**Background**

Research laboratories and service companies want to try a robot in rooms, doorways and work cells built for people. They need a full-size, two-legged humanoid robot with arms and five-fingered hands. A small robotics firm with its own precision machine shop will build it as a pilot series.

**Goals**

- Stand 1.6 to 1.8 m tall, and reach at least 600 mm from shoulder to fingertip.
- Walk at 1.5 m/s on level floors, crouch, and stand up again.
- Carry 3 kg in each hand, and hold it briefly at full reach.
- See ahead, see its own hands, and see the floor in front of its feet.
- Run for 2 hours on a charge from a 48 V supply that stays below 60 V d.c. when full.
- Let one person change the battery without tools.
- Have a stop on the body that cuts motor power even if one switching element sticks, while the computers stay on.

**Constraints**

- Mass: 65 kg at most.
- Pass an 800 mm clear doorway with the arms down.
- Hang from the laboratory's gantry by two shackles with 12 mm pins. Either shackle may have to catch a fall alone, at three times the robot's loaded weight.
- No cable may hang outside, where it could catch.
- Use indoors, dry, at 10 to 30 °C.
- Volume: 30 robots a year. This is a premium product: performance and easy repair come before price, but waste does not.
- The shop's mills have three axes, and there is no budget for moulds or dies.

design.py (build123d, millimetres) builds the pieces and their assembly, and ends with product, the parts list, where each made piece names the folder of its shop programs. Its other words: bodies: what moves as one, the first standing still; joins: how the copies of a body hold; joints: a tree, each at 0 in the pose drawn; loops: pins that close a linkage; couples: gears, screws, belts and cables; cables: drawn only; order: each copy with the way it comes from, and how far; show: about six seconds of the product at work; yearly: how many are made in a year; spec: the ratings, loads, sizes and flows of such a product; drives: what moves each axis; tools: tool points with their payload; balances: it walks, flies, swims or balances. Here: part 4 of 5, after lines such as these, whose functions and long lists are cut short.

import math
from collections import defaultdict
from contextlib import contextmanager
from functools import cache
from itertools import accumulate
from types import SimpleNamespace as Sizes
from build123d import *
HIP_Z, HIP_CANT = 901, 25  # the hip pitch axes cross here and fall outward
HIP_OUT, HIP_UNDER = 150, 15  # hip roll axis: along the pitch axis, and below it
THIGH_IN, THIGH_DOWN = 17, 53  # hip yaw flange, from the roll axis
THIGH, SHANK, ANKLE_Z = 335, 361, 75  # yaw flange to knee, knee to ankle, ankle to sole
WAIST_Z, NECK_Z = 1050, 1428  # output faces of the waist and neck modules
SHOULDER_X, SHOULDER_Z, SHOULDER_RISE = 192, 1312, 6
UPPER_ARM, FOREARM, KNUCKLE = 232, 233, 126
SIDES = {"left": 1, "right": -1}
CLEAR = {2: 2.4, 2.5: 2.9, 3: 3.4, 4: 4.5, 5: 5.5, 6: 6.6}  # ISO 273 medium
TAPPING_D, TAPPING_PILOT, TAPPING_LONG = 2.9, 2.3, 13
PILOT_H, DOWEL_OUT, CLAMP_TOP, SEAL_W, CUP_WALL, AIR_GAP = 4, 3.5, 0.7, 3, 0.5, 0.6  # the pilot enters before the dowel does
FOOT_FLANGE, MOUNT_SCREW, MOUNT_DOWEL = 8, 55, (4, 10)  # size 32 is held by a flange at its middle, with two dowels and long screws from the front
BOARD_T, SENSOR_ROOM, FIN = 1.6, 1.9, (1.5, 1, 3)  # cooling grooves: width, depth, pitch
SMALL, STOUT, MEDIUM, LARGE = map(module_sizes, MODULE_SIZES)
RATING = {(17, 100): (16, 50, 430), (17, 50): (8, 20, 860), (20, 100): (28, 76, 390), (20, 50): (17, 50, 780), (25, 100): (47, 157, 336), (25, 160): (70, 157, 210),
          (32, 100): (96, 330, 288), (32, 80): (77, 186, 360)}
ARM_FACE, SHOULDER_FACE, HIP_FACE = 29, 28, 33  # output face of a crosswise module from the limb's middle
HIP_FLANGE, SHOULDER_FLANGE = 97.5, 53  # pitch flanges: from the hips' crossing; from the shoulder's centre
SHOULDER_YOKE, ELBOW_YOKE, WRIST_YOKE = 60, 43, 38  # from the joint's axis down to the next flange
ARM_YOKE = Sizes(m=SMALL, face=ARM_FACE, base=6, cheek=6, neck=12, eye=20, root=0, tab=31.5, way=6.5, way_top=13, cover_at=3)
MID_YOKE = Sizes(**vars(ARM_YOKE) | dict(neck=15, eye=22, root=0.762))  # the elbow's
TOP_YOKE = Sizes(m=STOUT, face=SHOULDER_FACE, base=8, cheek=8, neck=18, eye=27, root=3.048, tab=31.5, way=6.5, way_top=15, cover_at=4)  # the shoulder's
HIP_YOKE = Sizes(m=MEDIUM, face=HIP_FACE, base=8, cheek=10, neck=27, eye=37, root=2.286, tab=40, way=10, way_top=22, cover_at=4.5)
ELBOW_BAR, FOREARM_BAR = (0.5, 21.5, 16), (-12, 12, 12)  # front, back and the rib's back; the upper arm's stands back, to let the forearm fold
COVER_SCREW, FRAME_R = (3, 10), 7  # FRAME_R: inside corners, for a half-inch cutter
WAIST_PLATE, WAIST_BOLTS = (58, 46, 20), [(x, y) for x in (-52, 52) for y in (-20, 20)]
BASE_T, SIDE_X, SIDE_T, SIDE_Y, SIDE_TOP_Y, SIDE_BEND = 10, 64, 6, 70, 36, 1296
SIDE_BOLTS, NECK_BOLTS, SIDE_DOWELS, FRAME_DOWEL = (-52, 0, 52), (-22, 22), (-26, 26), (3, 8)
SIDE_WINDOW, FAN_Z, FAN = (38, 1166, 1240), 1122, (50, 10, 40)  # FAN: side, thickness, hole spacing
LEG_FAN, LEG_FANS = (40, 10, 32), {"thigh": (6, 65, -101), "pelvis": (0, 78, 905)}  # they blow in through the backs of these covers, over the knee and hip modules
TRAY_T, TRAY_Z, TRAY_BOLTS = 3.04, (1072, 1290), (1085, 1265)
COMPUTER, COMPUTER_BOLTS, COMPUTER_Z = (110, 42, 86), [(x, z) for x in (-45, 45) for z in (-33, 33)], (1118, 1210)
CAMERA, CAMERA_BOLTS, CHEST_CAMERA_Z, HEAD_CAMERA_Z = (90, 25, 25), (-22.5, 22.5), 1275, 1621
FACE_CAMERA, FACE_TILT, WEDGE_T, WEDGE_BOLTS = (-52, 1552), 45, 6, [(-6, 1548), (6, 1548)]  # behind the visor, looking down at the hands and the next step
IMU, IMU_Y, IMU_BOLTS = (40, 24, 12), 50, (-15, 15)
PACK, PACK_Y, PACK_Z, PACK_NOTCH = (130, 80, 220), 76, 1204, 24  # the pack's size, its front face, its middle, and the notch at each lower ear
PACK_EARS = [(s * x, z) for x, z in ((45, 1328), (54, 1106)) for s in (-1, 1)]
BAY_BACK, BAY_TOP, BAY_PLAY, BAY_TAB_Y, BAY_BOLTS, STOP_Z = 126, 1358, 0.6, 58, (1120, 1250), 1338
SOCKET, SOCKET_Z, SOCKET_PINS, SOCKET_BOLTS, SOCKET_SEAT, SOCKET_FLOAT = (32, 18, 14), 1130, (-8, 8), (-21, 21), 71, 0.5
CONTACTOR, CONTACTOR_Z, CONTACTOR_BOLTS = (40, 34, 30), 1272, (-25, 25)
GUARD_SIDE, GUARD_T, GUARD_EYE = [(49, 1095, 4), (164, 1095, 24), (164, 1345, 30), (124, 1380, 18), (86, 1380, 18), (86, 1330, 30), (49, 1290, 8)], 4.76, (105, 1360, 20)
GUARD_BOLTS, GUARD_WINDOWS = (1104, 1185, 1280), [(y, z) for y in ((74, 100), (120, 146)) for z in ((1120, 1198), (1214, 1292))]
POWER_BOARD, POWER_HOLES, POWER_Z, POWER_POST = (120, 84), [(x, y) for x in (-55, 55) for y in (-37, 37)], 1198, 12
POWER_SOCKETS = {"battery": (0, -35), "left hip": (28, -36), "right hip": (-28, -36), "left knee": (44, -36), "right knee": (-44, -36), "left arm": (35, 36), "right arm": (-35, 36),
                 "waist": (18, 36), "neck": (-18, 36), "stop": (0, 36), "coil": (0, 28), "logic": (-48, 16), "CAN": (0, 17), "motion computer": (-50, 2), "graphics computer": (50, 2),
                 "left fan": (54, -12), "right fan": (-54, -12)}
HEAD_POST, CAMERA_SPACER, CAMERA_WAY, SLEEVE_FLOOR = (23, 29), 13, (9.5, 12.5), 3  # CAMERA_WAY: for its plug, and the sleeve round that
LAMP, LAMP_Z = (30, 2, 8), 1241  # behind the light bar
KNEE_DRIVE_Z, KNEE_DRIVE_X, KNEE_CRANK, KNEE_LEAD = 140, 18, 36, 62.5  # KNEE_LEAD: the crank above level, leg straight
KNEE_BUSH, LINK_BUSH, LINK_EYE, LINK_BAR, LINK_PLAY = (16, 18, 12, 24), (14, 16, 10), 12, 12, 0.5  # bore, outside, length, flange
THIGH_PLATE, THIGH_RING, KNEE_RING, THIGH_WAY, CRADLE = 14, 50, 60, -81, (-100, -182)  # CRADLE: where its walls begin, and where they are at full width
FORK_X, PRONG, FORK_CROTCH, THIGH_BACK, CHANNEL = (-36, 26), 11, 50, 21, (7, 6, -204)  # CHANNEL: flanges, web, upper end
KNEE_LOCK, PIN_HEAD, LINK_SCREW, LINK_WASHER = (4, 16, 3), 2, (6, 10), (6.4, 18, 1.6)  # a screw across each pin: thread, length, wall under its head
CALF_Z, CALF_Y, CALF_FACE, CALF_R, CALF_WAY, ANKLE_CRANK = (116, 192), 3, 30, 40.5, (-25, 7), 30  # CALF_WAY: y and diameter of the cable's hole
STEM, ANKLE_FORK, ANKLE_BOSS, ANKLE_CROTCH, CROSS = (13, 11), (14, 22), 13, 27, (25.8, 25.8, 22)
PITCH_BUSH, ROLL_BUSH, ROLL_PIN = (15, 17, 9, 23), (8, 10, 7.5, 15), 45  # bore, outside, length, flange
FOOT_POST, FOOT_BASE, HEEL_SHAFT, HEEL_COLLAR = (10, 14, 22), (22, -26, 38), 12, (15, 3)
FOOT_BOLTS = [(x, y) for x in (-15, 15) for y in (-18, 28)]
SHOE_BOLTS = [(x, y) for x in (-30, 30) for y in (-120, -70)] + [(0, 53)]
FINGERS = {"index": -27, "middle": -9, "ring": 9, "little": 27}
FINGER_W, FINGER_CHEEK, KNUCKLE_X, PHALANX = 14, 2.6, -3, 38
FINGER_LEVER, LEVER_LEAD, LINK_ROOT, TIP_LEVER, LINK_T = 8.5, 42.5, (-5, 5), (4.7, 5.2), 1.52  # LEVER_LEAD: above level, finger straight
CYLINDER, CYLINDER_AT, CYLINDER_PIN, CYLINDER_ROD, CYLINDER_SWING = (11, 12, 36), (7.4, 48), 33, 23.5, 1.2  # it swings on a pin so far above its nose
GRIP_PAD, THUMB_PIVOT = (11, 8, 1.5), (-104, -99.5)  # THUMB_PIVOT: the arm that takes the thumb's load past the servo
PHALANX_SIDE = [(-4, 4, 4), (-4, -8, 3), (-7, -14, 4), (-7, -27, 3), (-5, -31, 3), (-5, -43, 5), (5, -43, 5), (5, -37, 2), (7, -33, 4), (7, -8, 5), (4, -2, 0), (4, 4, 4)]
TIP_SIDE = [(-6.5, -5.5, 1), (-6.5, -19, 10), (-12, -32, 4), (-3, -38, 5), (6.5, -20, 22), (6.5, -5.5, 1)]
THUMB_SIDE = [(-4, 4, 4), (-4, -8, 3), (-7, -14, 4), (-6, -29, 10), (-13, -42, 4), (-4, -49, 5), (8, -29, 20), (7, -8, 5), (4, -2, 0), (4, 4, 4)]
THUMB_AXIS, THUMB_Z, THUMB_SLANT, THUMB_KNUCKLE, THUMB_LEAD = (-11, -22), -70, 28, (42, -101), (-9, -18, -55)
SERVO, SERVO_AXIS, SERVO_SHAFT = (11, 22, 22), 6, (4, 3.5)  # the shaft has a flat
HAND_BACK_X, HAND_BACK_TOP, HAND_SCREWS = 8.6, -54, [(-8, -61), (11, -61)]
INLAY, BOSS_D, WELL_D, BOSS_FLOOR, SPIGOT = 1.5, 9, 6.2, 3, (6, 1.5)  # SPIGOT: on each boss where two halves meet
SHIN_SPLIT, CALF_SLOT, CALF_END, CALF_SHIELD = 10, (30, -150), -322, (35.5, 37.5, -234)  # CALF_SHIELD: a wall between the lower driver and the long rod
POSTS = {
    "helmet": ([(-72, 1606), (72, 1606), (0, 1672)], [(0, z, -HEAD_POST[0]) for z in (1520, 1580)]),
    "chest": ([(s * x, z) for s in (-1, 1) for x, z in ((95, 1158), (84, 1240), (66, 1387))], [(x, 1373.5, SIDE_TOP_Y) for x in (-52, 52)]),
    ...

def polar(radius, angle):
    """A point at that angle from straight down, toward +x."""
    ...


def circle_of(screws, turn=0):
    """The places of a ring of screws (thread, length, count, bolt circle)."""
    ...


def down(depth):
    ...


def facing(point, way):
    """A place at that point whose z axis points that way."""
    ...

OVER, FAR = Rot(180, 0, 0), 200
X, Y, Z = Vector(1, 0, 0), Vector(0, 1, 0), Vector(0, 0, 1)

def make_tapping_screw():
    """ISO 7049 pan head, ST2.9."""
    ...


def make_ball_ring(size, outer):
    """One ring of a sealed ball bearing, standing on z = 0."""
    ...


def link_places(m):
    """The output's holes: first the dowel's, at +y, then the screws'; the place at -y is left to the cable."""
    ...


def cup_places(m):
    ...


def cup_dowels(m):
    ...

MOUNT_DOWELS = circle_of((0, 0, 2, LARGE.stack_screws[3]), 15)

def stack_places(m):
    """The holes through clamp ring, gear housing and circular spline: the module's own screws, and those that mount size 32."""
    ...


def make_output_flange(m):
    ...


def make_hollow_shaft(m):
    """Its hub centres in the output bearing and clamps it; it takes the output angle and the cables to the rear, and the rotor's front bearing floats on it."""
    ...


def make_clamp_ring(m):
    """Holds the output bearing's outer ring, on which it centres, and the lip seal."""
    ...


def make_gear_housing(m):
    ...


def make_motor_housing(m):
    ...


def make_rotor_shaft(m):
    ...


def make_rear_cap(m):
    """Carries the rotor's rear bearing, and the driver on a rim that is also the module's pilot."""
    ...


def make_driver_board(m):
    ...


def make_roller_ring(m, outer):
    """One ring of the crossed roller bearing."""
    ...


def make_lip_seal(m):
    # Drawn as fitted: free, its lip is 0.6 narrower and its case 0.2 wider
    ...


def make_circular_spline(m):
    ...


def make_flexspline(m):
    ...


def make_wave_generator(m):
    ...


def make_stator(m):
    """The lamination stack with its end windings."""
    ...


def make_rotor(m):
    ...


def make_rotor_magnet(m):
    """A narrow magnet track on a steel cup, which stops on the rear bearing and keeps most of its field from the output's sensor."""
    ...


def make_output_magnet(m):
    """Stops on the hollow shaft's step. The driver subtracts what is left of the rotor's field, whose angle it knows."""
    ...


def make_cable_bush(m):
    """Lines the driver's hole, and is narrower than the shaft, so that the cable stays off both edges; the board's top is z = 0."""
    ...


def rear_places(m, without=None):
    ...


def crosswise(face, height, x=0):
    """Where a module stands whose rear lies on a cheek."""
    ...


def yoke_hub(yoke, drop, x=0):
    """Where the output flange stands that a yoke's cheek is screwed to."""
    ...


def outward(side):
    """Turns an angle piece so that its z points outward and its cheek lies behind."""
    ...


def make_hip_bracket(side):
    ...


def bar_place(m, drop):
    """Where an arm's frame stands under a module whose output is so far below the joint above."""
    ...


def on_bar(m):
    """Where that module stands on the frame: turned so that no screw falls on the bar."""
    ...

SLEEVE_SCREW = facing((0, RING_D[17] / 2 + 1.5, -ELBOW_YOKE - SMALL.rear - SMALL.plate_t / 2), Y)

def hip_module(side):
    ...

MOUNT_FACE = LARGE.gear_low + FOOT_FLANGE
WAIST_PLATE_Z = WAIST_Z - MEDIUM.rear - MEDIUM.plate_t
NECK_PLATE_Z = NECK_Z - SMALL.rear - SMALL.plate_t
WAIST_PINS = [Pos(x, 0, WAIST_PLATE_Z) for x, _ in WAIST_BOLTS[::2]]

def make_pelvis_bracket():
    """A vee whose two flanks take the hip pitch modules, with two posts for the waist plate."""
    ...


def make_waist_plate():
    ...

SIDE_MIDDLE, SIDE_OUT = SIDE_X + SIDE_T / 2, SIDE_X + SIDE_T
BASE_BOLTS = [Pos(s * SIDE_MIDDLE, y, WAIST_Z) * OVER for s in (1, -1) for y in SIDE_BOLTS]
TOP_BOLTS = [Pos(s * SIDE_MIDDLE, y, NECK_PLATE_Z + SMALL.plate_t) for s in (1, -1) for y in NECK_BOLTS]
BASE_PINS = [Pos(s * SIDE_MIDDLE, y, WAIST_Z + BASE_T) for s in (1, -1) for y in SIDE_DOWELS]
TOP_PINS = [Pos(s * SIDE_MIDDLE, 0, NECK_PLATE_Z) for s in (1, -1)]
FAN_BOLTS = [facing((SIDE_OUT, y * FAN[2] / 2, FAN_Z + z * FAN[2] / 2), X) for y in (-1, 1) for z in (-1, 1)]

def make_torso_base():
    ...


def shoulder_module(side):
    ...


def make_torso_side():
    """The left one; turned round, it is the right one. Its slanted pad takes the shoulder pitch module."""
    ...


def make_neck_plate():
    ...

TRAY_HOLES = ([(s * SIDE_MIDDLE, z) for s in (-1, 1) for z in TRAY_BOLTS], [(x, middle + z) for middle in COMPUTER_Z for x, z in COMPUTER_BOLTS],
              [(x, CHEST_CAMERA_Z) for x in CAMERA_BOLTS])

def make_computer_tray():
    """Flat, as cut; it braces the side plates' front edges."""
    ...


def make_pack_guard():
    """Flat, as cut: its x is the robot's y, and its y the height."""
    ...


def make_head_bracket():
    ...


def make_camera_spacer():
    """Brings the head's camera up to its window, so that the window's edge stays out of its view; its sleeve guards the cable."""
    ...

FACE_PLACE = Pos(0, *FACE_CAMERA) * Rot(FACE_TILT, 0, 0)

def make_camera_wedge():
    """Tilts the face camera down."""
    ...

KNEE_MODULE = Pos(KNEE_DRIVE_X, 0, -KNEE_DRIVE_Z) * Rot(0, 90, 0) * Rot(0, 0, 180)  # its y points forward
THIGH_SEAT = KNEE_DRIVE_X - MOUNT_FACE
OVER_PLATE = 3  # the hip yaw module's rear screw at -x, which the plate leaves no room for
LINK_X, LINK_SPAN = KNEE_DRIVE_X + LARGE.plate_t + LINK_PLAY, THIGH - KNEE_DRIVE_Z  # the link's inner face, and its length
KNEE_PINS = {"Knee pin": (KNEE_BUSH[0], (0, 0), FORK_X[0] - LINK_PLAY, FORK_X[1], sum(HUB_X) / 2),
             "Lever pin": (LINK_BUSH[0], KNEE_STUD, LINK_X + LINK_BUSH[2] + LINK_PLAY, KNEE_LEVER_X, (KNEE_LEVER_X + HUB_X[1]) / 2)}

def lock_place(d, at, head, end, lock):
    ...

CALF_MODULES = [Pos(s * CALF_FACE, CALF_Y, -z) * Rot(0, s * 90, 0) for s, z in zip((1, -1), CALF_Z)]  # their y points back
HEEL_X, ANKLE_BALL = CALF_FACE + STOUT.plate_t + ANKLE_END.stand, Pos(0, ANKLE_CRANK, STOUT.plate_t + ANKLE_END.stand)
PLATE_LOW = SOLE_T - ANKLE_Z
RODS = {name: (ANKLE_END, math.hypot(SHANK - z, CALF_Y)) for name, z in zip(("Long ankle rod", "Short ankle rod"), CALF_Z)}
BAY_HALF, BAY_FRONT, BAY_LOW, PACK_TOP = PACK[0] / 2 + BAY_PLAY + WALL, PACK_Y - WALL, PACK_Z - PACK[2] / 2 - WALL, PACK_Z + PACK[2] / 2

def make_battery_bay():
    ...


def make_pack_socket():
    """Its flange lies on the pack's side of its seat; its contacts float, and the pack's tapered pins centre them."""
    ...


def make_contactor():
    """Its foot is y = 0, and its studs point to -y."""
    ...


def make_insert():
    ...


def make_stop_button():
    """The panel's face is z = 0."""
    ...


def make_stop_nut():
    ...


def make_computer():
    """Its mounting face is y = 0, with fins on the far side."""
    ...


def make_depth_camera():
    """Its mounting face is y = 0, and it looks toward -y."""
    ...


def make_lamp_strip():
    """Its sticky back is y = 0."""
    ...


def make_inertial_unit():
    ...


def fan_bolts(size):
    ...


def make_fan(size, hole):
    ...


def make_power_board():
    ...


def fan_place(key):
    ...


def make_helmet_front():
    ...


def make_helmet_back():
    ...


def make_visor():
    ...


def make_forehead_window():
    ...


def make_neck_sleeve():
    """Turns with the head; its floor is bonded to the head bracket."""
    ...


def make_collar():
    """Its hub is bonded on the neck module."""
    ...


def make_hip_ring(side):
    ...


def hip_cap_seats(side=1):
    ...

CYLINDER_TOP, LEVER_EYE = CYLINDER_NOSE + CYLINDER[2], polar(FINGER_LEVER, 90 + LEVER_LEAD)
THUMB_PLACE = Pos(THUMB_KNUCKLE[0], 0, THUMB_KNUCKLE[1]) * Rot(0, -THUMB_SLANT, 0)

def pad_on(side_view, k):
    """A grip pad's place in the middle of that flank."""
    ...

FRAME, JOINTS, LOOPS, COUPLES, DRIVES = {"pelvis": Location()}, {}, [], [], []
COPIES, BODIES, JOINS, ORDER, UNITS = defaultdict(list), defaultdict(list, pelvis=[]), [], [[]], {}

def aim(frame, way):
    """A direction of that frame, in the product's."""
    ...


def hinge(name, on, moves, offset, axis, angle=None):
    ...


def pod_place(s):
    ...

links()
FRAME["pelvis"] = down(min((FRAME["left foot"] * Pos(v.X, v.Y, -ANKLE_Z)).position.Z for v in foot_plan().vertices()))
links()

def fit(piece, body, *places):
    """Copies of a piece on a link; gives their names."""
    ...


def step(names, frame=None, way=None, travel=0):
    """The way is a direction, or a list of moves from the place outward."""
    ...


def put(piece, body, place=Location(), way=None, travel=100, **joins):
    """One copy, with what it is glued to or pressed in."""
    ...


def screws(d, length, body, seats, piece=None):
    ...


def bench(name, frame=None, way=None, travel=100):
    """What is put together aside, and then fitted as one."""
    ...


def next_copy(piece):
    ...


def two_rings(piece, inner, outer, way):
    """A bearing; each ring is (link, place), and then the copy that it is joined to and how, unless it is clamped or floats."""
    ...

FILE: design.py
def module(joint, m, ratio, case, at, out, out_at, way=None, travel=100, drives=None):
    """A joint module with its case on one link and its output on the next; gives the copies that others are fitted to."""
    rotor, size = joint + " rotor", f" {m.size}"
    core, gear = " " + m.core, f" {m.size} i{ratio}"
    sense = round(aim(FRAME[case] * at, Z).dot(aim(FRAME[JOINTS[joint]["moves"]], JOINTS[joint]["axis"]))) * (1 if JOINTS[joint]["on"] == case else -1)
    hinge(rotor, case, rotor, at, Z)
    own = [down(m.stack_seat) * p for p in stack_places(m)[0]]
    with bench(joint + " module", FRAME[case] * at, way, travel):
        clamp = put("Clamp ring" + size, case, at)
        put("Lip seal" + size, case, at, Z, 20, press=clamp)
        flange = put("Output flange" + size, out, out_at, Z, 40)
        put(f"Dowel {m.link_screws[0]}x{m.dowel}", out, out_at * link_places(m)[0] * down(m.dowel - DOWEL_OUT), Z, 20, press=flange)
        for p in cup_dowels(m):
            put("Dowel {}x{}".format(*m.cup_screws), out, out_at * down(m.cup_top + m.boss_t) * p, -Z, 20, press=flange)
        two_rings("Roller bearing" + size, (out, out_at), (case, at), -Z)
        shaft = put("Hollow shaft" + size, out, out_at, -Z)
        housing = put("Gear housing" + size, case, at, -Z)
        cup = put("Flexspline" + gear, out, out_at, -Z)
        screws(*m.cup_screws[:2], out, [out_at * down(m.cup_top + m.boss_t) * p * OVER for p in cup_places(m)])
        put("Circular spline" + gear, case, at, -Z)
        with bench(rotor, FRAME[rotor], -Z):
            spindle = put("Rotor shaft" + size, rotor)
            magnets = put("Rotor" + size, rotor, Location(), -Z, 40, glue=spindle)
            low = down(m.shaft_top + m.front_bearing[2])
            two_rings("Front bearing" + core, (out, out_at * low), (rotor, low, spindle, "press"), Z)
            cam = put("Wave generator" + gear, rotor, Location(), Z, 30)
            screws(*m.wave_screws[:2], rotor, [down(m.spline_top + 1.5) * p for p in circle_of(m.wave_screws)])
        with bench(joint + " motor", FRAME[case] * at, -Z):
            motor = put("Motor housing" + size, case, at)
            stator = put("Stator" + size, case, at, -Z, 40, glue=motor)
        screws(*m.stack_screws[:2], case, [at * p for p in own])
        two_rings("Rear bearing" + core, (rotor, down(m.rear), spindle, "glue"), (case, at * down(m.rear), next_copy("Rear cap" + size), "glue"), -Z)
        put("Rear cap" + size, case, at, -Z, 30)
        if m.flanged:
            screws(*m.rear_screws[:2], case, [at * p * OVER for p in rear_places(m)])
            for p in MOUNT_DOWELS:
                put("Dowel {}x{}".format(*MOUNT_DOWEL), case, at * down(MOUNT_FACE + MOUNT_DOWEL[1] / 2) * p, -Z, 20, press=motor)
        put("Rotor encoder ring" + size, rotor, Location(), -Z, 30, glue=spindle)
        put("Output encoder ring" + size, out, out_at, -Z, 30, glue=shaft)
        board = put("Driver" + core, case, at * down(m.board_top) * OVER, Z, 20)
        put("Cable bush" + core, case, at * down(m.board_top + BOARD_T) * OVER, Z, 20, press=board)
        screws(*m.board_screws[:2], case, [at * down(m.board_top + BOARD_T) * p * OVER for p in circle_of(m.board_screws, m.board_turn)])
    COUPLES.append({"follows": rotor, "drive": joint, "ratio": -ratio * sense, "between": [cam, cup], "unit": True})
    rated, peak, speed = RATING[m.size, ratio]
    DRIVES.append({"joint": joint, "by": [stator, magnets], "rated": rated, "peak": peak, "speed": speed, **(drives or {})})
    UNITS[joint] = Sizes(m=m, case=case, at=at, out=out, out_at=out_at, housing=housing, clamp=clamp)
    return UNITS[joint]


def link_screws(m, body, place):
    screws(*m.link_screws[:2], body, [place * Pos(0, 0, m.link_floor) * p for p in link_places(m)[1:]])


def rear_screws(m, body, place, sunk=True):
    """Where no counterbore can be cut, they are a size longer."""
    floor = m.rear_floor if sunk else m.plate_t
    screws(m.rear_screws[0], m.rear_screws[1] + 2 * (floor > m.rear_floor), body, [place * p * down(floor) * OVER for p in rear_places(m)])


def mount_screws(body, place):
    screws(LARGE.stack_screws[0], MOUNT_SCREW, body, [place * down(LARGE.stack_seat) * p for p in stack_places(LARGE)[1]])


def dowels(body, places, host):
    for place in places:
        put("Dowel {}x{}".format(*FRAME_DOWEL), body, place * down(FRAME_DOWEL[1] / 2), Z, 20, press=host)


def clamshell(key, back_piece, front_piece, body, place=Location(), s=1, parting=0):
    """The back is screwed to the frame, and the front to the back."""
    meet, hold = POSTS[key]
    if key in LEG_FANS:
        with bench(f"{body} back", FRAME[body], Y, 150):
            rear = put(back_piece, body)
            put("Leg fan", body, fan_place(key), Z, 30)
            screws(*COVER_SCREW, body, [fan_place(key) * p * down(BOSS_FLOOR) * OVER for p in fan_bolts(LEG_FAN)])
    else:
        rear = put(back_piece, body, place, Y, 150)
    screws(*COVER_SCREW, body, [place * facing((s * x, y + BOSS_FLOOR, z), Y) for x, z, y in hold])
    front = put(front_piece, body, place, -Y, 150)
    screws(TAPPING_D, TAPPING_LONG, body, [place * facing((s * x, parting + BOSS_FLOOR, z), Y) for x, z in meet], "Tapping screw")
    return rear, front


def rod_with_ends(piece, body, top, low):
    """Each stud is (link, place of its ball); the studs are screwed in last."""
    end, span = RODS[piece]
    with bench(body, FRAME[top[0]] * top[1], X):
        put(piece, body)
        put("Ankle lock nut", body, down(end.reach + end.nut[1]), Z, 30)
        for eye_place, (link, place) in ((Location(), top), (down(span) * OVER, low)):
            step(fit("Ankle rod end", body, eye_place) + fit("Ankle ball stud", link, place), FRAME[body] * eye_place, Z, 30)


def foot(name):
    body, (_, inner, _) = name("foot"), FOOT_POST
    base = put("Foot base", body)
    put("Heel shaft", body, Pos(0, ANKLE_CRANK) * Rot(0, 90, 0), Z, 80, glue=base)
    for k in (1, -1):
        put("Roll bush", body, facing((0, k * inner, 0), -k * Y), Z, 12, press=base)


def shank_and_foot(name):
    body, cross, sole = name("shank"), name("ankle cross"), name("foot")
    frame = put("Shank frame", body)
    for k in (1, -1):
        put("Pitch bush", body, facing((k * ANKLE_FORK[0], 0, -SHANK), -k * X), Z, 12, press=frame)
    for which, place, axes in zip(("upper", "lower"), CALF_MODULES, (("ankle pitch", "ankle roll"), ("ankle roll", "ankle pitch"))):
        crank_ = name(f"{which} crank")
        (rated, peak, speed), gain = RATING[STOUT.size, 100], HEEL_X / ANKLE_CRANK if axes[0] == "ankle roll" else 1  # both modules work each axis
        module(crank_, STOUT, 100, body, place, crank_, Location(), Z,
               drives={"joint": name(axes[0]), "with": name(axes[1]), "rated": int(2 * rated * gain), "peak": int(2 * peak * gain), "speed": int(speed / gain)})
        rear_screws(STOUT, body, place)
        put("Ankle crank", crank_, Location(), Z, 20)
        link_screws(STOUT, crank_, Location())
    block_ = put("Ankle cross", cross, Location(), -Z, 40)
    put("Ankle pin", cross, Rot(0, 90, 0), Z, 50)
    with bench(sole, FRAME[sole], -Z, 60):
        foot(name)
    put("Roll pin", cross, facing((0, -ROLL_PIN / 2, 0), -Y), Z, 60, press=block_)
    for piece, which, k in (("Long ankle rod", "upper", 1), ("Short ankle rod", "lower", -1)):
        rod_with_ends(piece, name(f"{which} rod"), (name(f"{which} crank"), ANKLE_BALL * Rot(0, -90, 0)), (sole, Pos(k * HEEL_X, ANKLE_CRANK) * Rot(0, 0, 90 - k * 90)))


def shoe(sole):
    put("Shoe", sole, Location(), -Z)
    plate = put("Foot plate", sole, Location(), -Z, 30)
    screws(4, 12, sole, [Pos(x, y, PLATE_LOW + 4.2) * OVER for x, y in FOOT_BOLTS])
    screws(TAPPING_D, TAPPING_LONG, sole, [Pos(x, y, PLATE_LOW + 3.2) * OVER for x, y in SHOE_BOLTS], "Tapping screw")
    put("Sole", sole, down(ANKLE_Z), -Z, 20, glue=plate)


def thigh_and_below(name, s, hand):
    yoke, body, low, crank_, link = map(name, ("hip yoke", "thigh", "shank", "knee crank", "knee link"))
    base, washer = Pos(-s * THIGH_IN, 0, -THIGH_DOWN), Pos(0, KNEE_CRANK, LINK_X - KNEE_DRIVE_X + LINK_BUSH[2] + LINK_PLAY)
    frame = put("Thigh frame", body)
    for x, k in zip(FORK_X, (1, -1)):
        put("Knee bush", body, facing((x + k * PRONG, 0, -THIGH), k * X), Z, 14, press=frame)
    yaw = module(name("hip yaw"), MEDIUM, 100, body, Location(), yoke, base, Z)
    screws(4, 20, body, [p * down(MEDIUM.plate_t) * OVER for p in rear_places(MEDIUM, OVER_PLATE)])
    put("Thigh band", body, Location(), Z, 30, glue=yaw.clamp)
    put("Hip yoke " + hand, yoke, base, Z, 30)
    link_screws(MEDIUM, yoke, base)
    module(crank_, LARGE, 80, body, KNEE_MODULE, crank_, Location(), Z, drives={"joint": name("knee")})
    mount_screws(body, KNEE_MODULE)
    put("Knee crank", crank_, Location(), Z, 30)
    link_screws(LARGE, crank_, Location())
    with bench(low, FRAME[low], [-Y * 70, -Z * 100]):
        shank_and_foot(name)
    with bench(link, FRAME[link], Z, 30):
        bar = put("Knee link", link)
        for y in (0, LINK_SPAN):
            put("Link bush", link, Pos(0, y), Z, 20, press=bar)
    put("Link washer", crank_, washer, Z, 20)
    screws(*LINK_SCREW, crank_, [washer * Pos(0, 0, LINK_WASHER[2])])
    for piece, (d, at, head, end, lock) in KNEE_PINS.items():
        put(piece, low, Pos(head, *at) * Rot(0, math.copysign(90, head), 0), Z, 70)
        screws(*KNEE_LOCK[:2], low, [lock_place(d, at, head, end, lock)])
    _, shin = clamshell("shank", "Calf cover", "Shin", low, parting=SHIN_SPLIT)
    put("Kneecap", low, Location(), -Y, glue=shin)
    shoe(name("foot"))
    trim = put("Knee trim", body, Location(), -Y)
    _, front = clamshell("thigh", "Thigh back", "Thigh front", body)
    JOINS.append([trim, front, "glue"])
    put("Thigh strip", body, Location(), -Y, 30, glue=front)


def leg(side, s):
    name, hand = (side + " {}").format, side[0].upper()
    hip, yoke, base = name("hip"), name("hip yoke"), Pos(s * HIP_FLANGE, 0) * outward(s)
    roll, hub = base * crosswise(HIP_FACE, HIP_OUT - HIP_FLANGE, -s * HIP_UNDER), Pos(-s * THIGH_IN, 0, -THIGH_DOWN) * yoke_hub(HIP_YOKE, THIGH_DOWN, s * THIGH_IN)
    pitch = module(name("hip pitch"), LARGE, 100, "pelvis", hip_module(s), hip, base, Z)
    mount_screws("pelvis", hip_module(s))
    put("Hip ring " + hand, "pelvis", Location(), aim(hip_module(s), Z), glue=pitch.housing)
    put("Hip bracket " + hand, hip, base, Z)
    link_screws(LARGE, hip, base)
    module(name("hip roll"), MEDIUM, 160, hip, roll, yoke, hub, Z)
    rear_screws(MEDIUM, hip, roll)
    with bench(name("leg"), FRAME[yoke], -Y, 250):
        thigh_and_below(name, s, hand)
    link_screws(MEDIUM, yoke, hub)
    put("Hip skirt " + hand, yoke, Location(), -Y, glue=f"Hip yoke {hand}-1")
    clamshell("pod", "Pod back " + hand, "Pod front " + hand, hip, pod_place(s), s)
    put("Hip cap " + hand, yoke, Location(), s * X)
    screws(*COVER_SCREW, yoke, hip_cap_seats(s))


def cylinder(finger, root):
    """Its rod is pinned to the finger on the bench."""
    case, ram = fit("Finger cylinder", finger + " cylinder", Location()) + fit("Finger cylinder rod", finger + " rod", Location())
    step([case, ram], FRAME[finger + " rod"], Z, 30)
    put("Dowel 2x14", finger, facing((LEVER_EYE[0], -FINGER_W / 2, LEVER_EYE[1]), Y), Z, 20, glue=root)
    DRIVES.append({"joint": finger, "by": [case, ram], "rated": 0.3, "peak": 0.6, "speed": 90})


def hand_(name, s, hand):
    body, base, thumb, turn = name("hand"), name("thumb base"), name("thumb"), Rot(0, 0, 90)
    palm_ = put("Palm " + hand, body)
    put("Wrist ring", body, Location(), Z, 20, glue=palm_)
    put("Wrist yoke", body, down(WRIST_YOKE) * turn, Z, 30)
    screws(TAPPING_D, TAPPING_LONG, body, [down(WRIST_YOKE - SMALL.link_floor) * turn * p for p in link_places(SMALL)[1:]], "Tapping screw")
    with bench(base, FRAME[body], -s * X, 60):
        holder = put("Thumb base", base)
        with bench(thumb, FRAME[thumb + " rod"], -Z, 70):
            root = put("Thumb", thumb)
            put("Grip pad", thumb, pad_on(THUMB_SIDE, 3), Z, 10, glue=root)
            cylinder(thumb, root)
        for piece, (x, z) in (("Dowel 3x18", (0, 0)), ("Dowel 2x18", CYLINDER_AT)):
            put(piece, base, THUMB_PLACE * facing((x, -9, z), Y), Z, 25, glue=holder)
        servo = fit("Thumb servo", body, Pos(s * THUMB_AXIS[0], THUMB_AXIS[1], THUMB_Z)) + fit("Thumb servo shaft", base, Pos(0, 0, THUMB_Z))
        step(servo, FRAME[body], [-Z * 7.2, Y * 40])
    put("Dowel 3x18", body, Pos(s * THUMB_AXIS[0], THUMB_AXIS[1], sum(THUMB_PIVOT) / 2 - 9), -Z, 50, glue=palm_)
    JOINS.extend([[servo[0], palm_, "glue"], [servo[1], holder, "glue"]])
    DRIVES.append({"joint": name("thumb swing"), "by": servo, "rated": 0.3, "peak": 0.6, "speed": 300})
    for finger in map(name, FINGERS):
        tip, link = finger + " tip", finger + " link"
        with bench(finger, FRAME[body], s * X, 80):
            end = put("Fingertip", tip)
            put("Grip pad", tip, pad_on(TIP_SIDE, 1), Z, 10, glue=end)
            put("Finger link", link, Location(), -Y, 30)
            put("Dowel 2x8", tip, facing((TIP_LEVER[0], -4, TIP_LEVER[1]), Y), Z, 15, glue=end)
            root = put("Finger", finger, Location(), aim(FRAME[finger].inverse() * FRAME[link], -Y), 60)
            put("Grip pad", finger, pad_on(PHALANX_SIDE, 2), Z, 10, glue=root)
            put("Dowel 2x14", finger, facing((0, -FINGER_W / 2, -PHALANX), Y), Z, 20, glue=root)
            cylinder(finger, root)
    for piece, (x, z) in (("Knuckle pin", (0, 0)), ("Link pin", LINK_ROOT), ("Link pin", CYLINDER_AT)):
        put(piece, body, facing((s * (KNUCKLE_X + x), 0, z - KNUCKLE), Y), Z, 90, glue=palm_)
    put("Hand back " + hand, body, Location(), s * X, 30)
    screws(TAPPING_D, TAPPING_LONG, body, [facing((s * 3, y, z), -s * X) for y, z in HAND_SCREWS], "Tapping screw")


def limb(joint, m, body, yoke, yoke_piece, drop, turn, frame_piece, ring_piece, sleeve=None):
    """A lengthwise module between its yoke and its frame."""
    base, at = down(drop) * turn, bar_place(m, drop) * on_bar(m)
    put(frame_piece, body, bar_place(m, drop))
    unit = module(joint, m, 50, body, at, yoke, base, Z)
    rear_screws(m, body, at, sunk=False)
    if sleeve:
        put(sleeve, body, Location(), Z, 160)
        screws(3, 8, body, [SLEEVE_SCREW])
    put(ring_piece, body, Location(), Z, 30, glue=unit.housing)
    put(yoke_piece, yoke, base, Z, 30)
    link_screws(m, yoke, base)


def bend(joint, ratio, body, length, m, drop, next_body, next_drop):
    """The crosswise module at a limb's far end; gives the place of its output on the next link."""
    at, hub = bar_place(m, drop) * crosswise(ARM_FACE, length - drop - m.rear), down(next_drop) * Rot(0, 0, 90) * yoke_hub(ARM_YOKE, next_drop)
    module(joint, SMALL, ratio, body, at, next_body, hub, Z)
    rear_screws(SMALL, body, at)
    return hub


def arm(side, s, housing):
    name, hand, turn = (side + " {}").format, side[0].upper(), Rot(0, 0, 90)
    top, yoke, upper, elbow, fore, wrist = map(name, ("shoulder", "shoulder yoke", "upper arm", "elbow yoke", "forearm", "hand"))
    base = Pos(-s * SHOULDER_FLANGE, 0) * outward(s)
    roll, hub = base * crosswise(SHOULDER_FACE, SHOULDER_FLANGE), down(SHOULDER_YOKE) * yoke_hub(TOP_YOKE, SHOULDER_YOKE)
    put("Shoulder bezel " + hand, "torso", Location(), aim(shoulder_module(s), Z), glue=housing)
    put("Shoulder bracket", top, base, Z, 30)
    link_screws(MEDIUM, top, base)
    module(name("shoulder roll"), STOUT, 100, top, roll, yoke, hub, Z)
    rear_screws(STOUT, top, roll)
    clamshell("shoulder", "Shoulder back " + hand, "Shoulder front " + hand, top, s=s)
    with bench(name("arm"), FRAME[yoke], -Y, 150):
        limb(name("arm yaw"), STOUT, upper, yoke, "Shoulder yoke", SHOULDER_YOKE, Location(), "Upper arm frame", "Arm ring")
        elbow_hub = bend(name("elbow"), 100, upper, UPPER_ARM, STOUT, SHOULDER_YOKE, elbow, ELBOW_YOKE)
        _, front = clamshell("upper arm", "Upper arm back", "Upper arm front", upper)
        put("Elbow pad", upper, Location(), -Y, 40, glue=front)
        with bench(fore, FRAME[elbow], X):
            limb(name("forearm roll"), SMALL, fore, elbow, "Elbow yoke", ELBOW_YOKE, turn, "Forearm frame", "Forearm ring", "Forearm sleeve")
            wrist_hub = bend(name("wrist"), 50, fore, FOREARM, SMALL, ELBOW_YOKE, wrist, WRIST_YOKE)
            clamshell("cuff", "Cuff back", "Cuff front", fore)
            with bench(wrist, FRAME[wrist], X):
                hand_(name, s, hand)
            link_screws(SMALL, wrist, wrist_hub)
            clamshell("wrist", "Wrist cheek back", "Wrist cheek front", wrist, turn)
        link_screws(SMALL, elbow, elbow_hub)
        clamshell("elbow", "Elbow cheek back", "Elbow cheek front", elbow, turn)
    link_screws(STOUT, yoke, hub)
    clamshell("cap", "Cap back " + hand, "Cap front " + hand, yoke, s=s)


def torso():
    body, housings = "torso", {}
    with bench("torso frame", FRAME[body], Z):
        put("Torso base", body)
        put("Inertial unit", body, Pos(0, IMU_Y, WAIST_Z + BASE_T), Z, 20)
        screws(3, 10, body, [Pos(x, IMU_Y, WAIST_Z + BASE_T + 3) for x in IMU_BOLTS])
        for side, s in SIDES.items():
            turn = Rot(0, 0, 90 - s * 90)
            with bench(side + " torso side", FRAME[body], Z, 30):
                plate = put("Torso side", body, turn)
                dowels(body, [turn * p for p in (*(p * OVER for p in BASE_PINS[:2]), TOP_PINS[0])], plate)
                housings[side] = module(side + " shoulder pitch", MEDIUM, 100, body, shoulder_module(s), side + " shoulder", Pos(-s * SHOULDER_FLANGE, 0) * outward(s), Z).housing
                rear_screws(MEDIUM, body, shoulder_module(s))
                put("Fan", body, turn * facing((SIDE_OUT, 0, FAN_Z), X), Z, 20)
                screws(3, 16, body, [turn * p * Pos(0, 0, FAN[1]) for p in FAN_BOLTS])
        screws(3, 16, body, [p * down(3.2) for p in BASE_BOLTS])
    link_screws(MEDIUM, body, Pos(0, 0, WAIST_Z))
    with bench("neck", FRAME[body], Z, 30):
        put("Neck plate", body)
        neck = module("neck", SMALL, 50, body, Pos(0, 0, NECK_Z), "head", Pos(0, 0, NECK_Z), Z)
        rear_screws(SMALL, body, Pos(0, 0, NECK_Z))
    screws(3, 16, body, TOP_BOLTS)
    edges, computers, _ = ([facing((x, -SIDE_Y - TRAY_T, z), -Y) for x, z in holes] for holes in TRAY_HOLES)
    with bench("computers", FRAME[body], -Y):
        tray = put("Computer tray", body, Pos(0, -SIDE_Y) * Rot(90, 0, 0))
        put("Lamp strip", body, Pos(0, -SIDE_Y - TRAY_T, LAMP_Z), -Y, 20, glue=tray)
        put("Depth camera", body, Pos(0, -SIDE_Y - TRAY_T, CHEST_CAMERA_Z), -Y, 30)
        screws(3, 10, body, [facing((x, -SIDE_Y, CHEST_CAMERA_Z), Y) for x in CAMERA_BOLTS])
        for piece, z in zip(("Motion computer", "Graphics computer"), COMPUTER_Z):
            put(piece, body, Pos(0, -SIDE_Y, z), Y, 30)
        screws(3, 10, body, computers)
    screws(3, 10, body, edges)
    with bench("battery bay", FRAME[body], Y):
        bay = put("Battery bay", body)
        put("Pack socket", body, Location(), Y, 70)
        screws(TAPPING_D, TAPPING_LONG, body, [facing((x, SOCKET_SEAT + 2, SOCKET_Z), Y) for x in SOCKET_BOLTS], "Tapping screw")
        put("Contactor", body, Pos(0, BAY_FRONT - POWER_POST, CONTACTOR_Z), -Y, 30)
        screws(TAPPING_D, TAPPING_LONG, body, [facing((x, BAY_FRONT - POWER_POST - 2, CONTACTOR_Z), -Y) for x in CONTACTOR_BOLTS], "Tapping screw")
        for x, z in PACK_EARS:
            put("Insert", body, facing((x, BAY_BACK, z), Y), Z, 20, press=bay)  # knurled, and melted in
        put("Stop button", body, facing((0, BAY_BACK, STOP_Z), Y), Z, 50)
        put("Stop nut", body, facing((0, BAY_BACK, STOP_Z), Y), -Z, 60)
        put("Power board", body, Pos(0, BAY_FRONT - POWER_POST, POWER_Z) * Rot(90, 0, 0), Z, 30)
        screws(TAPPING_D, TAPPING_LONG, body, [facing((x, BAY_FRONT - POWER_POST - BOARD_T, POWER_Z + z), -Y) for x, z in POWER_HOLES], "Tapping screw")
    for s in SIDES.values():
        screws(TAPPING_D, TAPPING_LONG, body, [facing((s * SIDE_OUT, BAY_TAB_Y, z), s * X) for z in BAY_BOLTS], "Tapping screw")
        put("Pack guard", body, Plane((s * (SIDE_OUT + GUARD_T / 2) - GUARD_T / 2, 0, 0), x_dir=Y, z_dir=X).location, s * Z, 20)
        screws(5, 12, body, [facing((s * (SIDE_OUT + GUARD_T), BAY_TAB_Y, z), s * X) for z in GUARD_BOLTS])
    put("Collar", body, Location(), Z, glue=neck.housing)
    return housings


def head():
    body, base = "head", Pos(0, 0, NECK_Z)
    post = put("Head bracket", body, base, Z, 30)
    link_screws(SMALL, body, base)
    put("Neck sleeve", body, Location(), [Z * 105, -Y * (sum(HEAD_POST) / 2), Z * 120], glue=post)
    put("Camera spacer", body, Pos(0, -HEAD_POST[1], HEAD_CAMERA_Z), -Y, 30)
    put("Depth camera", body, Pos(0, -HEAD_POST[1] - CAMERA_SPACER, HEAD_CAMERA_Z), -Y, 30)
    screws(3, 25, body, [facing((x, -HEAD_POST[0], HEAD_CAMERA_Z), Y) for x in CAMERA_BOLTS])
    with bench("face camera", FRAME[body], -Y, 30):
        put("Camera wedge", body)
        put("Depth camera", body, FACE_PLACE, -Y, 30)
        screws(3, 12, body, [FACE_PLACE * facing((x, WEDGE_T, 0), Y) for x in CAMERA_BOLTS])
    screws(TAPPING_D, TAPPING_LONG, body, [facing((x, -HEAD_POST[0], z), Y) for x, z in WEDGE_BOLTS], "Tapping screw")
    _, face = clamshell("helmet", "Helmet back", "Helmet front", body)
    for piece in ("Visor", "Forehead window"):
        put(piece, body, Location(), -Y, 80, glue=face)


def trunk_covers():
    for cover, piece, way in zip(clamshell("pelvis", "Pelvis back", "Pelvis front", "pelvis"), ("Waist back", "Waist front"), (Y, -Y)):
        put(piece, "pelvis", Location(), way, glue=cover)
    clamshell("belly", "Belly back", "Belly front", "torso")
    _, front = clamshell("chest", "Back shell", "Chest shell", "torso")
    for piece in ("Chest panel", "Sensor window", "Chest grille", "Chest handle", "Light bar"):
        put(piece, "torso", Location(), -Y, 50, glue=front)
    put("Battery pack", "torso", Location(), Y)
    screws(4, 12, "torso", [facing((x, BAY_BACK + 4, z), Y) for x, z in PACK_EARS], "Thumb screw")


def robot():
    dowels("pelvis", WAIST_PINS, put("Pelvis bracket", "pelvis"))
    with bench("waist", FRAME["pelvis"], Z, 30):
        put("Waist plate", "pelvis")
        module("waist", MEDIUM, 100, "pelvis", Pos(0, 0, WAIST_Z), "torso", Pos(0, 0, WAIST_Z), Z)
        rear_screws(MEDIUM, "pelvis", Pos(0, 0, WAIST_Z))
    screws(5, 16, "pelvis", [Pos(x, y, WAIST_PLATE_Z + MEDIUM.plate_t) for x, y in WAIST_BOLTS])
    housings = torso()
    head()
    for side, s in SIDES.items():
        leg(side, s)
    for side, s in SIDES.items():
        arm(side, s, housings[side])
    trunk_covers()


robot()


def copies(piece, shape):
    return [place * shape for place in COPIES[piece]]


# ======== Cables, by their corners
# A branch is a sleeved bundle of torsion-rated cores, drawn round at its thickness; simplified. Its crimped contacts are threaded through the shafts and click into their
# housings, so nothing is cut or crimped on the robot. The cameras' coaxial plugs are 5 across and pass as they are

CABLES, LEG_CABLE, CALF_CABLE, ARM_CABLE, COAX, THIN_LEAD, CABLE_GAP, OVER_BOARD = [], 3.5, 2.5, 2, 1.8, 1, 0.4, BOARD_T + 2.7
CORES = ((0.6, "red rubber"), (-0.6, "black rubber"))  # a pair of thin leads, side by side


def on(body, *points, place=Location()):
    return [(body, (FRAME[body] * place * Pos(point)).position) for point in points]

def cable(d, corners, finish="black rubber"):
    """Rounds each corner with a radius of a little over three diameters."""
    ways = [(b - a).normalized() for (_, a), (_, b) in zip(corners, corners[1:])]
    through = [(*corners[0], ways[0])]
    for (body, point), before, after in zip(corners[1:], ways, ways[1:]):
        run = max(3.3 * d * math.tan(math.radians(before.get_angle(after)) / 2), 0.3 * d)
        through += [(body, point - before * run, before), (body, point + after * run, after)]
    CABLES.append({"d": d, "finish": finish, "through": [[body, tuple(point), tuple(way)] for body, point, way in [*through, (*corners[-1], ways[-1])]]})


def behind_driver(joint, d, *spots, over=0):
    unit = UNITS[joint]
    return on(unit.case, *((x, y, -unit.m.board_top - OVER_BOARD - d / 2 - over) for x, y in spots), place=unit.at)


def bore_mouth(joint, d, x=0, over=0):
    """Behind the driver's bush, in line with that x of the output."""
    unit = UNITS[joint]
    return [(unit.case, point) for _, point in on(unit.out, (x, 0, -unit.m.board_top - OVER_BOARD - d / 2 - over), place=unit.out_at)]


def plug(joint, d, k=-1):
    """The socket of a driver where its branch comes in, or with k = 1 where it goes on."""
    x, y = UNITS[joint].m.socket
    return behind_driver(joint, d, (k * x, y))


def outlet(name, x=0):
    """Out of a socket on the power board."""
    across_, up = POWER_SOCKETS[name]
    return on("torso", *((across_ + x, BAY_FRONT - POWER_POST - y, POWER_Z + up) for y in (7, 26)))


def forward(joint, d, height, x=0, over=0):
    """Through a hollow shaft, to that height above the output face."""
    return bore_mouth(joint, d, x, over) + on(UNITS[joint].out, (x, 0, height), place=UNITS[joint].out_at)


def over_bracket(pitch, roll, d, face, x=0, over=0, sunk=0):
    """It stays in the cheek's slot up to the height sunk, where a cover sweeps past."""
    low, unit, m = PILOT_H + d / 2 + CABLE_GAP, UNITS[pitch], UNITS[roll].m
    rear, slot = face - m.board_top - OVER_BOARD - d / 2 - over, face - m.rear - m.plate_t / 2
    corners = [(x, slot, low), (x, slot, sunk), (x, rear, sunk + 8)] if sunk else [(x, rear, low), (x, rear, low + 7 * d)]
    return forward(pitch, d, low, x, over) + on(unit.out, *corners, place=unit.out_at)


def down_yoke(joint, d, yoke, body, base, x=0, over=0):
    """Through a crosswise module, down the yoke's cheek and along its base to the middle."""
    low, out = PILOT_H + d / 2 + CABLE_GAP, yoke.cheek + d / 2 + CABLE_GAP
    return forward(joint, d, out, x, over) + on(body, (x, -yoke.face - out, yoke.way_top + 3 * d), (x, -yoke.face - out, yoke.way_top - 3), (x, 1 - yoke.face, low), (x, 0, low), place=base)


def over_yoke(crosswise_, lengthwise, d, yoke, x=0, over=0):
    unit = UNITS[lengthwise]
    return down_yoke(crosswise_, d, yoke, unit.out, unit.out_at, x, over) + bore_mouth(lengthwise, d, x, over)


def link_drivers(first, second, d, corners):
    cable(d, plug(first, d, 1) + corners + plug(second, d))


def along_bar(lengthwise, crosswise_, length, drop, bar):
    m = UNITS[lengthwise].m
    x, end, seat = (bar[0] + bar[2]) / 2, length - drop - m.rear, ARM_FACE - SMALL.rear
    corners = [(x, seat + 13, 23), (x, seat + 13, end - 43), (x, seat - 11.3, end - 27.5)]
    link_drivers(lengthwise, crosswise_, ARM_CABLE, on(UNITS[lengthwise].case, *corners, place=bar_place(m, drop)))


def motor_leads(unit):
    """From the winding through the rear cap: the phases straight to the driver, the thermistor round the magnet rings to its socket."""
    m, r = unit.m, unit.m.lead_hole[1]
    winding, level, turn, under = m.stator[0] / 2 + 2, 0.6 - m.stack_low - m.end_turns, -m.cap_top - 1.7, -m.rear - 3.2
    cable(THIN_LEAD, on(unit.case, (0, winding, level), (0, r, turn), (0, r, -m.board_top), place=unit.at), "orange plastic")
    cable(THIN_LEAD, on(unit.case, (1.2, winding, level), (1.2, r, turn + 0.5), (1.2, r, under), (*polar(r, 135), under), (r, 0, under), (*m.thermistor, 1.5 - m.board_top), place=unit.at),
          "white plastic")


def fan_lead(key, body, joint, *corners):
    """From the 12 V socket of the nearest driver."""
    x, y, z = LEG_FANS[key]
    for k, finish in CORES:
        start, = behind_driver(joint, THIN_LEAD, UNITS[joint].m.spare_socket, over=k)
        cable(THIN_LEAD, [start, *on(body, *((u, v, w + k) for u, v, w in corners), (x - LEG_FAN[0] / 2, y - LEG_FAN[1] / 2, z + k))], finish)


def trunk_cables():
    computers, top, stud_y, low = COMPUTER[1] - SIDE_Y, COMPUTER_Z[1] + COMPUTER[2] / 2, BAY_FRONT - POWER_POST - CONTACTOR[1], PACK_Y - SOCKET[1]
    plus, minus = SOCKET_PINS
    cable(4, on("torso", (plus, low, SOCKET_Z), (plus, 8, SOCKET_Z), (-10, 8, CONTACTOR_Z), (-10, stud_y, CONTACTOR_Z)), "red rubber")
    cable(4, on("torso", (10, stud_y, CONTACTOR_Z), (10, 0, CONTACTOR_Z), (3.6, 0, POWER_Z + POWER_SOCKETS["battery"][1])) + outlet("battery", 3.6)[::-1], "red rubber")
    cable(4, on("torso", (minus, low, SOCKET_Z), (minus, 20, SOCKET_Z), (-3.6, 20, POWER_Z + POWER_SOCKETS["battery"][1])) + outlet("battery", -3.6)[:1])
    cable(ARM_CABLE, on("torso", (-13, stud_y + 3, CONTACTOR_Z), (-48, stud_y + 3, CONTACTOR_Z)) + outlet("logic")[::-1], "red rubber")
    for k, finish in CORES:
        for x in (-2, 2):  # one pair to each break contact
            cable(THIN_LEAD, outlet("stop", x + k) + on("torso", (x + k, 20, CONTACTOR_Z - 25), (x + k, 20, STOP_Z), (x + k, BAY_BACK - 30, STOP_Z)), finish)
        cable(THIN_LEAD, outlet("coil", k) + on("torso", (8 + k, 40, POWER_Z + 45), (8 + k, 40, CONTACTOR_Z - CONTACTOR[2] / 2)), finish)
        face, under = -SIDE_Y - TRAY_T - 1.1, LAMP_Z - LAMP[2] / 2
        cable(THIN_LEAD, on("torso", (5 + k, face, under + 2), (5 + k, face, under - 8), (5 + k, -SIDE_Y, under - 8)), finish)
    for name, x, z in (("motion computer", -40, COMPUTER_Z[0]), ("graphics computer", 40, COMPUTER_Z[1]), ("CAN", -20, COMPUTER_Z[0] + 28)):
        cable(3, outlet(name) + on("torso", (x, -10, z), (x, computers, z)))
    cable(3, on("torso", (0, computers, COMPUTER_Z[0] + 14), (0, -12, COMPUTER_Z[0] + 14), (0, -12, COMPUTER_Z[1] - 14), (0, computers, COMPUTER_Z[1] - 14)), "blue plastic")
    cable(ARM_CABLE, on("torso", (0, IMU_Y - 11, WAIST_Z + 18), (0, 28, WAIST_Z + 18), (24, 20, WAIST_Z + 22), (24, -10, COMPUTER_Z[0] - 28), (24, computers, COMPUTER_Z[0] - 28)))
    cable(COAX, on("torso", (0, -SIDE_Y - TRAY_T, CHEST_CAMERA_Z), (0, -52, CHEST_CAMERA_Z), (0, -52, top)))
    for k, start in ((1, on("head", (0, -HEAD_POST[1] - CAMERA_SPACER, HEAD_CAMERA_Z), (0, -8, HEAD_CAMERA_Z), (10, -8, HEAD_CAMERA_Z - 35))),
                     (-1, on("head", (0, 0, 0), (0, 18, 0), place=FACE_PLACE) + on("head", (-20, -36, FACE_CAMERA[1] + 14), (-20, -8, FACE_CAMERA[1] + 14)))):
        cable(COAX, start + on("head", (k * 10, -8, NECK_Z + 60), (k * 1.2, 0, NECK_Z + 25)) + on("torso", (k * 1.2, 0, NECK_PLATE_Z - 25), (k * 20, -52, top + 30), (k * 20, -52, top)))
    cable(ARM_CABLE, outlet("neck") + on("torso", (-26, 20, CONTACTOR_Z), (-12, 10, NECK_PLATE_Z - 25)) + plug("neck", ARM_CABLE))
    cable(CALF_CABLE, outlet("waist") + on("torso", (18, 20, POWER_Z - 20), (0, -5, WAIST_Z + 70), (0, -5, WAIST_Z + 40)) + behind_driver("waist", CALF_CABLE, (0, -5)) + plug("waist", CALF_CABLE))
    fan_lead("pelvis", "pelvis", "right hip pitch", (0, 12, HIP_Z - 6), (0, 56, HIP_Z + 4), (-27, 63, HIP_Z + 4), (-27, 73, HIP_Z + 4))


def leg_cables(name, s):
    """One branch feeds the three hip drivers; a second runs beside it through their shafts, to the knee and the ankle."""
    d, beside, low, plate = LEG_CABLE, LEG_CABLE / 2 + 0.2, WAIST_Z - MEDIUM.board_top - 12, THIGH_SEAT - THIGH_PLATE
    pitch, roll, yaw, knee, upper, lower = map(name, ("hip pitch", "hip roll", "hip yaw", "knee crank", "upper crank", "lower crank"))
    (way_y, _), way_z, past_knee = CALF_WAY, -sum(CALF_Z) / 2, FORK_X[0] - 4.4
    cable(d, outlet(name("hip")) + on("torso", (s * 2, 4.4, WAIST_Z + 50)) + on("pelvis", (s * 2, 4.4, low), (s * 16, 20, HIP_Z + 25)) + plug(pitch, d, s))
    cable(d, plug(pitch, d, -s) + over_bracket(pitch, roll, d, HIP_FACE, -beside) + plug(roll, d))
    link_drivers(roll, yaw, d, over_yoke(roll, yaw, d, HIP_YOKE, -beside))
    cable(d, outlet(name("knee")) + on("torso", (s * 4.2, 0, WAIST_Z + 50)) + on("pelvis", (s * 4.2, 0, low)) + over_bracket(pitch, roll, d, HIP_FACE, beside, d + CABLE_GAP)
          + over_yoke(roll, yaw, d, HIP_YOKE, beside, d + CABLE_GAP) + on(name("thigh"), (-16, 0, THIGH_WAY), (plate - 8, 0, THIGH_WAY), (plate - 21, 4, 33 - KNEE_DRIVE_Z)) + plug(knee, d, 1))
    cable(CALF_CABLE, plug(knee, CALF_CABLE) + on(name("thigh"), (plate - 20, 14, -180), (plate + 2, 6, -224), (FORK_X[0] - 2, 0, -265), (FORK_X[0] - 2, 0, 24 - THIGH))
          + on(name("shank"), (past_knee, 0, 12), (past_knee, 0, -6), (past_knee, -10, -28), (-36, -14, -62)) + plug(upper, CALF_CABLE))
    link_drivers(upper, lower, CALF_CABLE, on(name("shank"), (-36.5, way_y, way_z), (36.5, way_y, way_z)))
    fan_lead("thigh", name("thigh"), knee, (plate - 20, 7.5, -102), (plate - 6, 6, THIGH_WAY), (-24, 6, THIGH_WAY), (-24, 54, THIGH_WAY), (-24, 60, -101))


def arm_cables(name, s):
    d, hand, ends = ARM_CABLE, name("hand"), CYLINDER_TOP - KNUCKLE
    pitch, roll, yaw, elbow, twist, wrist = map(name, ("shoulder pitch", "shoulder roll", "arm yaw", "elbow", "forearm roll", "wrist"))
    cable(d, outlet(name("arm")) + on("torso", (s * 52, 24, SHOULDER_Z - 25)) + plug(pitch, d))
    link_drivers(pitch, roll, d, over_bracket(pitch, roll, d, SHOULDER_FACE, sunk=19))
    link_drivers(roll, yaw, d, over_yoke(roll, yaw, d, TOP_YOKE))
    along_bar(yaw, elbow, UPPER_ARM, SHOULDER_YOKE, ELBOW_BAR)
    link_drivers(elbow, twist, d, over_yoke(elbow, twist, d, MID_YOKE))
    along_bar(twist, wrist, FOREARM, ELBOW_YOKE, FOREARM_BAR)
    fork = (0, 0, ends + 16)  # the hand's loom is made up with this moulded fork, and plugs into the 12 V socket of the wrist's driver
    cable(d, behind_driver(wrist, d, SMALL.spare_socket) + down_yoke(wrist, d, ARM_YOKE, hand, down(WRIST_YOKE) * Rot(0, 0, 90)) + on(hand, fork))
    for k, finish in CORES:  # the bus is a third core beside each pair
        for finger, y in FINGERS.items():
            x = s * (KNUCKLE_X + CYLINDER_AT[0]) + k
            cable(THIN_LEAD, on(hand, fork, (s + k, 0, ends + 4), (x, y, ends + 4)) + on(name(finger + " cylinder"), (s * k, 0, CYLINDER[2] - CYLINDER_PIN)), finish)
        servo = (THUMB_AXIS[1] + 11 + k, ends + 3)
        cable(THIN_LEAD, on(hand, fork, (s, 0, ends + 3), (s, *servo), (s * (THUMB_AXIS[0] + SERVO[0] / 2), *servo)), finish)
        cable(THIN_LEAD, on(hand, fork, (-s * 1.5, -3, THUMB_LEAD[2] + k), (s * THUMB_LEAD[0], THUMB_LEAD[1], THUMB_LEAD[2] + k))
              + on(name("thumb base"), (k, 0, 7), (k, 0, 0), place=THUMB_PLACE * Pos(CYLINDER_AT[0], 0, CYLINDER_TOP)), finish)


def cables():
    for unit in UNITS.values():
        motor_leads(unit)
    trunk_cables()
    for side, s in SIDES.items():
        name = (side + " {}").format
        for k, finish in CORES:
            cable(THIN_LEAD, outlet(name("fan"), k) + on("torso", (s * 50, 20 + k, SIDE_WINDOW[1] + 10), (s * 75, 20 + k, SIDE_WINDOW[1] + 10), (s * 75, 20 + k, FAN_Z + FAN[0] / 2)), finish)
        leg_cables(name, s)
        arm_cables(name, s)


cables()


if __name__ == "__main__":
    assembly = Compound(children=[
        *copies("Pelvis bracket", make_pelvis_bracket()),  # Pelvis bracket
        *copies("Waist plate", make_waist_plate()),  # Waist plate
        *copies("Clamp ring 25", make_clamp_ring(MEDIUM)),  # Clamp ring 25
        *copies("Lip seal 25", make_lip_seal(MEDIUM)),  # Lip seal 25
        *copies("Output flange 25", make_output_flange(MEDIUM)),  # Output flange 25
        *copies("Roller bearing 25 inner", make_roller_ring(MEDIUM, False)),  # Roller bearing 25 inner
        *copies("Roller bearing 25 outer", make_roller_ring(MEDIUM, True)),  # Roller bearing 25 outer
        *copies("Hollow shaft 25", make_hollow_shaft(MEDIUM)),  # Hollow shaft 25
        *copies("Gear housing 25", make_gear_housing(MEDIUM)),  # Gear housing 25
        *copies("Flexspline 25 i100", make_flexspline(MEDIUM)),  # Flexspline 25 i100
        *copies("Circular spline 25 i100", make_circular_spline(MEDIUM)),  # Circular spline 25 i100
        *copies("Rotor shaft 25", make_rotor_shaft(MEDIUM)),  # Rotor shaft 25
        *copies("Rotor 25", make_rotor(MEDIUM)),  # Rotor 25
        *copies("Front bearing large inner", make_ball_ring(MEDIUM.front_bearing, False)),  # Front bearing large inner
        *copies("Front bearing large outer", make_ball_ring(MEDIUM.front_bearing, True)),  # Front bearing large outer
        *copies("Wave generator 25 i100", make_wave_generator(MEDIUM)),  # Wave generator 25 i100
        *copies("Motor housing 25", make_motor_housing(MEDIUM)),  # Motor housing 25
        *copies("Stator 25", make_stator(MEDIUM)),  # Stator 25
        *copies("Rear cap 25", make_rear_cap(MEDIUM)),  # Rear cap 25
        *copies("Rear bearing large inner", make_ball_ring(MEDIUM.rear_bearing, False)),  # Rear bearing large inner
        *copies("Rear bearing large outer", make_ball_ring(MEDIUM.rear_bearing, True)),  # Rear bearing large outer
        *copies("Rotor encoder ring 25", make_rotor_magnet(MEDIUM)),  # Rotor encoder ring 25
        *copies("Output encoder ring 25", make_output_magnet(MEDIUM)),  # Output encoder ring 25
        *copies("Driver large", make_driver_board(MEDIUM)),  # Driver large
        *copies("Cable bush large", make_cable_bush(MEDIUM)),  # Cable bush large
        *copies("Torso base", make_torso_base()),  # Torso base
        *copies("Inertial unit", make_inertial_unit()),  # Inertial unit
        *copies("Torso side", make_torso_side()),  # Torso side
        *copies("Fan", make_fan(FAN, CLEAR[3])),  # Fan
        *copies("Neck plate", make_neck_plate()),  # Neck plate
        *copies("Clamp ring 17", make_clamp_ring(SMALL)),  # Clamp ring 17
        *copies("Lip seal 17", make_lip_seal(SMALL)),  # Lip seal 17
        *copies("Output flange 17", make_output_flange(SMALL)),  # Output flange 17
        *copies("Roller bearing 17 inner", make_roller_ring(SMALL, False)),  # Roller bearing 17 inner
        *copies("Roller bearing 17 outer", make_roller_ring(SMALL, True)),  # Roller bearing 17 outer
        *copies("Hollow shaft 17", make_hollow_shaft(SMALL)),  # Hollow shaft 17
        *copies("Gear housing 17", make_gear_housing(SMALL)),  # Gear housing 17
        *copies("Flexspline 17 i50", make_flexspline(SMALL)),  # Flexspline 17 i50
        *copies("Circular spline 17 i50", make_circular_spline(SMALL)),  # Circular spline 17 i50
        *copies("Rotor shaft 17", make_rotor_shaft(SMALL)),  # Rotor shaft 17
        *copies("Rotor 17", make_rotor(SMALL)),  # Rotor 17
        *copies("Front bearing small inner", make_ball_ring(SMALL.front_bearing, False)),  # Front bearing small inner
        *copies("Front bearing small outer", make_ball_ring(SMALL.front_bearing, True)),  # Front bearing small outer
        *copies("Wave generator 17 i50", make_wave_generator(SMALL)),  # Wave generator 17 i50
        *copies("Motor housing 17", make_motor_housing(SMALL)),  # Motor housing 17
        *copies("Stator 17", make_stator(SMALL)),  # Stator 17
        *copies("Rear cap 17", make_rear_cap(SMALL)),  # Rear cap 17
        *copies("Rear bearing small inner", make_ball_ring(SMALL.rear_bearing, False)),  # Rear bearing small inner
        *copies("Rear bearing small outer", make_ball_ring(SMALL.rear_bearing, True)),  # Rear bearing small outer
        *copies("Rotor encoder ring 17", make_rotor_magnet(SMALL)),  # Rotor encoder ring 17
        *copies("Output encoder ring 17", make_output_magnet(SMALL)),  # Output encoder ring 17
        *copies("Driver small", make_driver_board(SMALL)),  # Driver small
        *copies("Cable bush small", make_cable_bush(SMALL)),  # Cable bush small
        *copies("Computer tray", make_computer_tray()),  # Computer tray
        *copies("Lamp strip", make_lamp_strip()),  # Lamp strip
        *copies("Depth camera", make_depth_camera()),  # Depth camera
        *copies("Motion computer", make_computer()),  # Motion computer
        *copies("Graphics computer", make_computer()),  # Graphics computer
        *copies("Battery bay", make_battery_bay()),  # Battery bay
        *copies("Pack socket", make_pack_socket()),  # Pack socket
        *copies("Tapping screw", make_tapping_screw()),  # Tapping screw
        *copies("Contactor", make_contactor()),  # Contactor
        *copies("Insert", make_insert()),  # Insert
        *copies("Stop button", make_stop_button()),  # Stop button
        *copies("Stop nut", make_stop_nut()),  # Stop nut
        *copies("Power board", make_power_board()),  # Power board
        *copies("Pack guard", make_pack_guard()),  # Pack guard
        *copies("Collar", make_collar()),  # Collar
        *copies("Head bracket", make_head_bracket()),  # Head bracket
        *copies("Neck sleeve", make_neck_sleeve()),  # Neck sleeve
        *copies("Camera spacer", make_camera_spacer()),  # Camera spacer
        *copies("Camera wedge", make_camera_wedge()),  # Camera wedge
        *copies("Helmet back", make_helmet_back()),  # Helmet back
        *copies("Helmet front", make_helmet_front()),  # Helmet front
        *copies("Visor", make_visor()),  # Visor
        *copies("Forehead window", make_forehead_window()),  # Forehead window
        *copies("Clamp ring 32", make_clamp_ring(LARGE)),  # Clamp ring 32
        *copies("Lip seal 32", make_lip_seal(LARGE)),  # Lip seal 32
        *copies("Output flange 32", make_output_flange(LARGE)),  # Output flange 32
        *copies("Roller bearing 32 inner", make_roller_ring(LARGE, False)),  # Roller bearing 32 inner
        *copies("Roller bearing 32 outer", make_roller_ring(LARGE, True)),  # Roller bearing 32 outer
        *copies("Hollow shaft 32", make_hollow_shaft(LARGE)),  # Hollow shaft 32
        *copies("Gear housing 32", make_gear_housing(LARGE)),  # Gear housing 32
        *copies("Flexspline 32 i100", make_flexspline(LARGE)),  # Flexspline 32 i100
        *copies("Circular spline 32 i100", make_circular_spline(LARGE)),  # Circular spline 32 i100
        *copies("Rotor shaft 32", make_rotor_shaft(LARGE)),  # Rotor shaft 32
        *copies("Rotor 32", make_rotor(LARGE)),  # Rotor 32
        *copies("Wave generator 32 i100", make_wave_generator(LARGE)),  # Wave generator 32 i100
        *copies("Motor housing 32", make_motor_housing(LARGE)),  # Motor housing 32
        *copies("Stator 32", make_stator(LARGE)),  # Stator 32
        *copies("Rear cap 32", make_rear_cap(LARGE)),  # Rear cap 32
        *copies("Rotor encoder ring 32", make_rotor_magnet(LARGE)),  # Rotor encoder ring 32
        *copies("Output encoder ring 32", make_output_magnet(LARGE)),  # Output encoder ring 32
        *copies("Hip ring L", make_hip_ring(1)),  # Hip ring L
        *copies("Hip bracket L", make_hip_bracket(1)),  # Hip bracket L
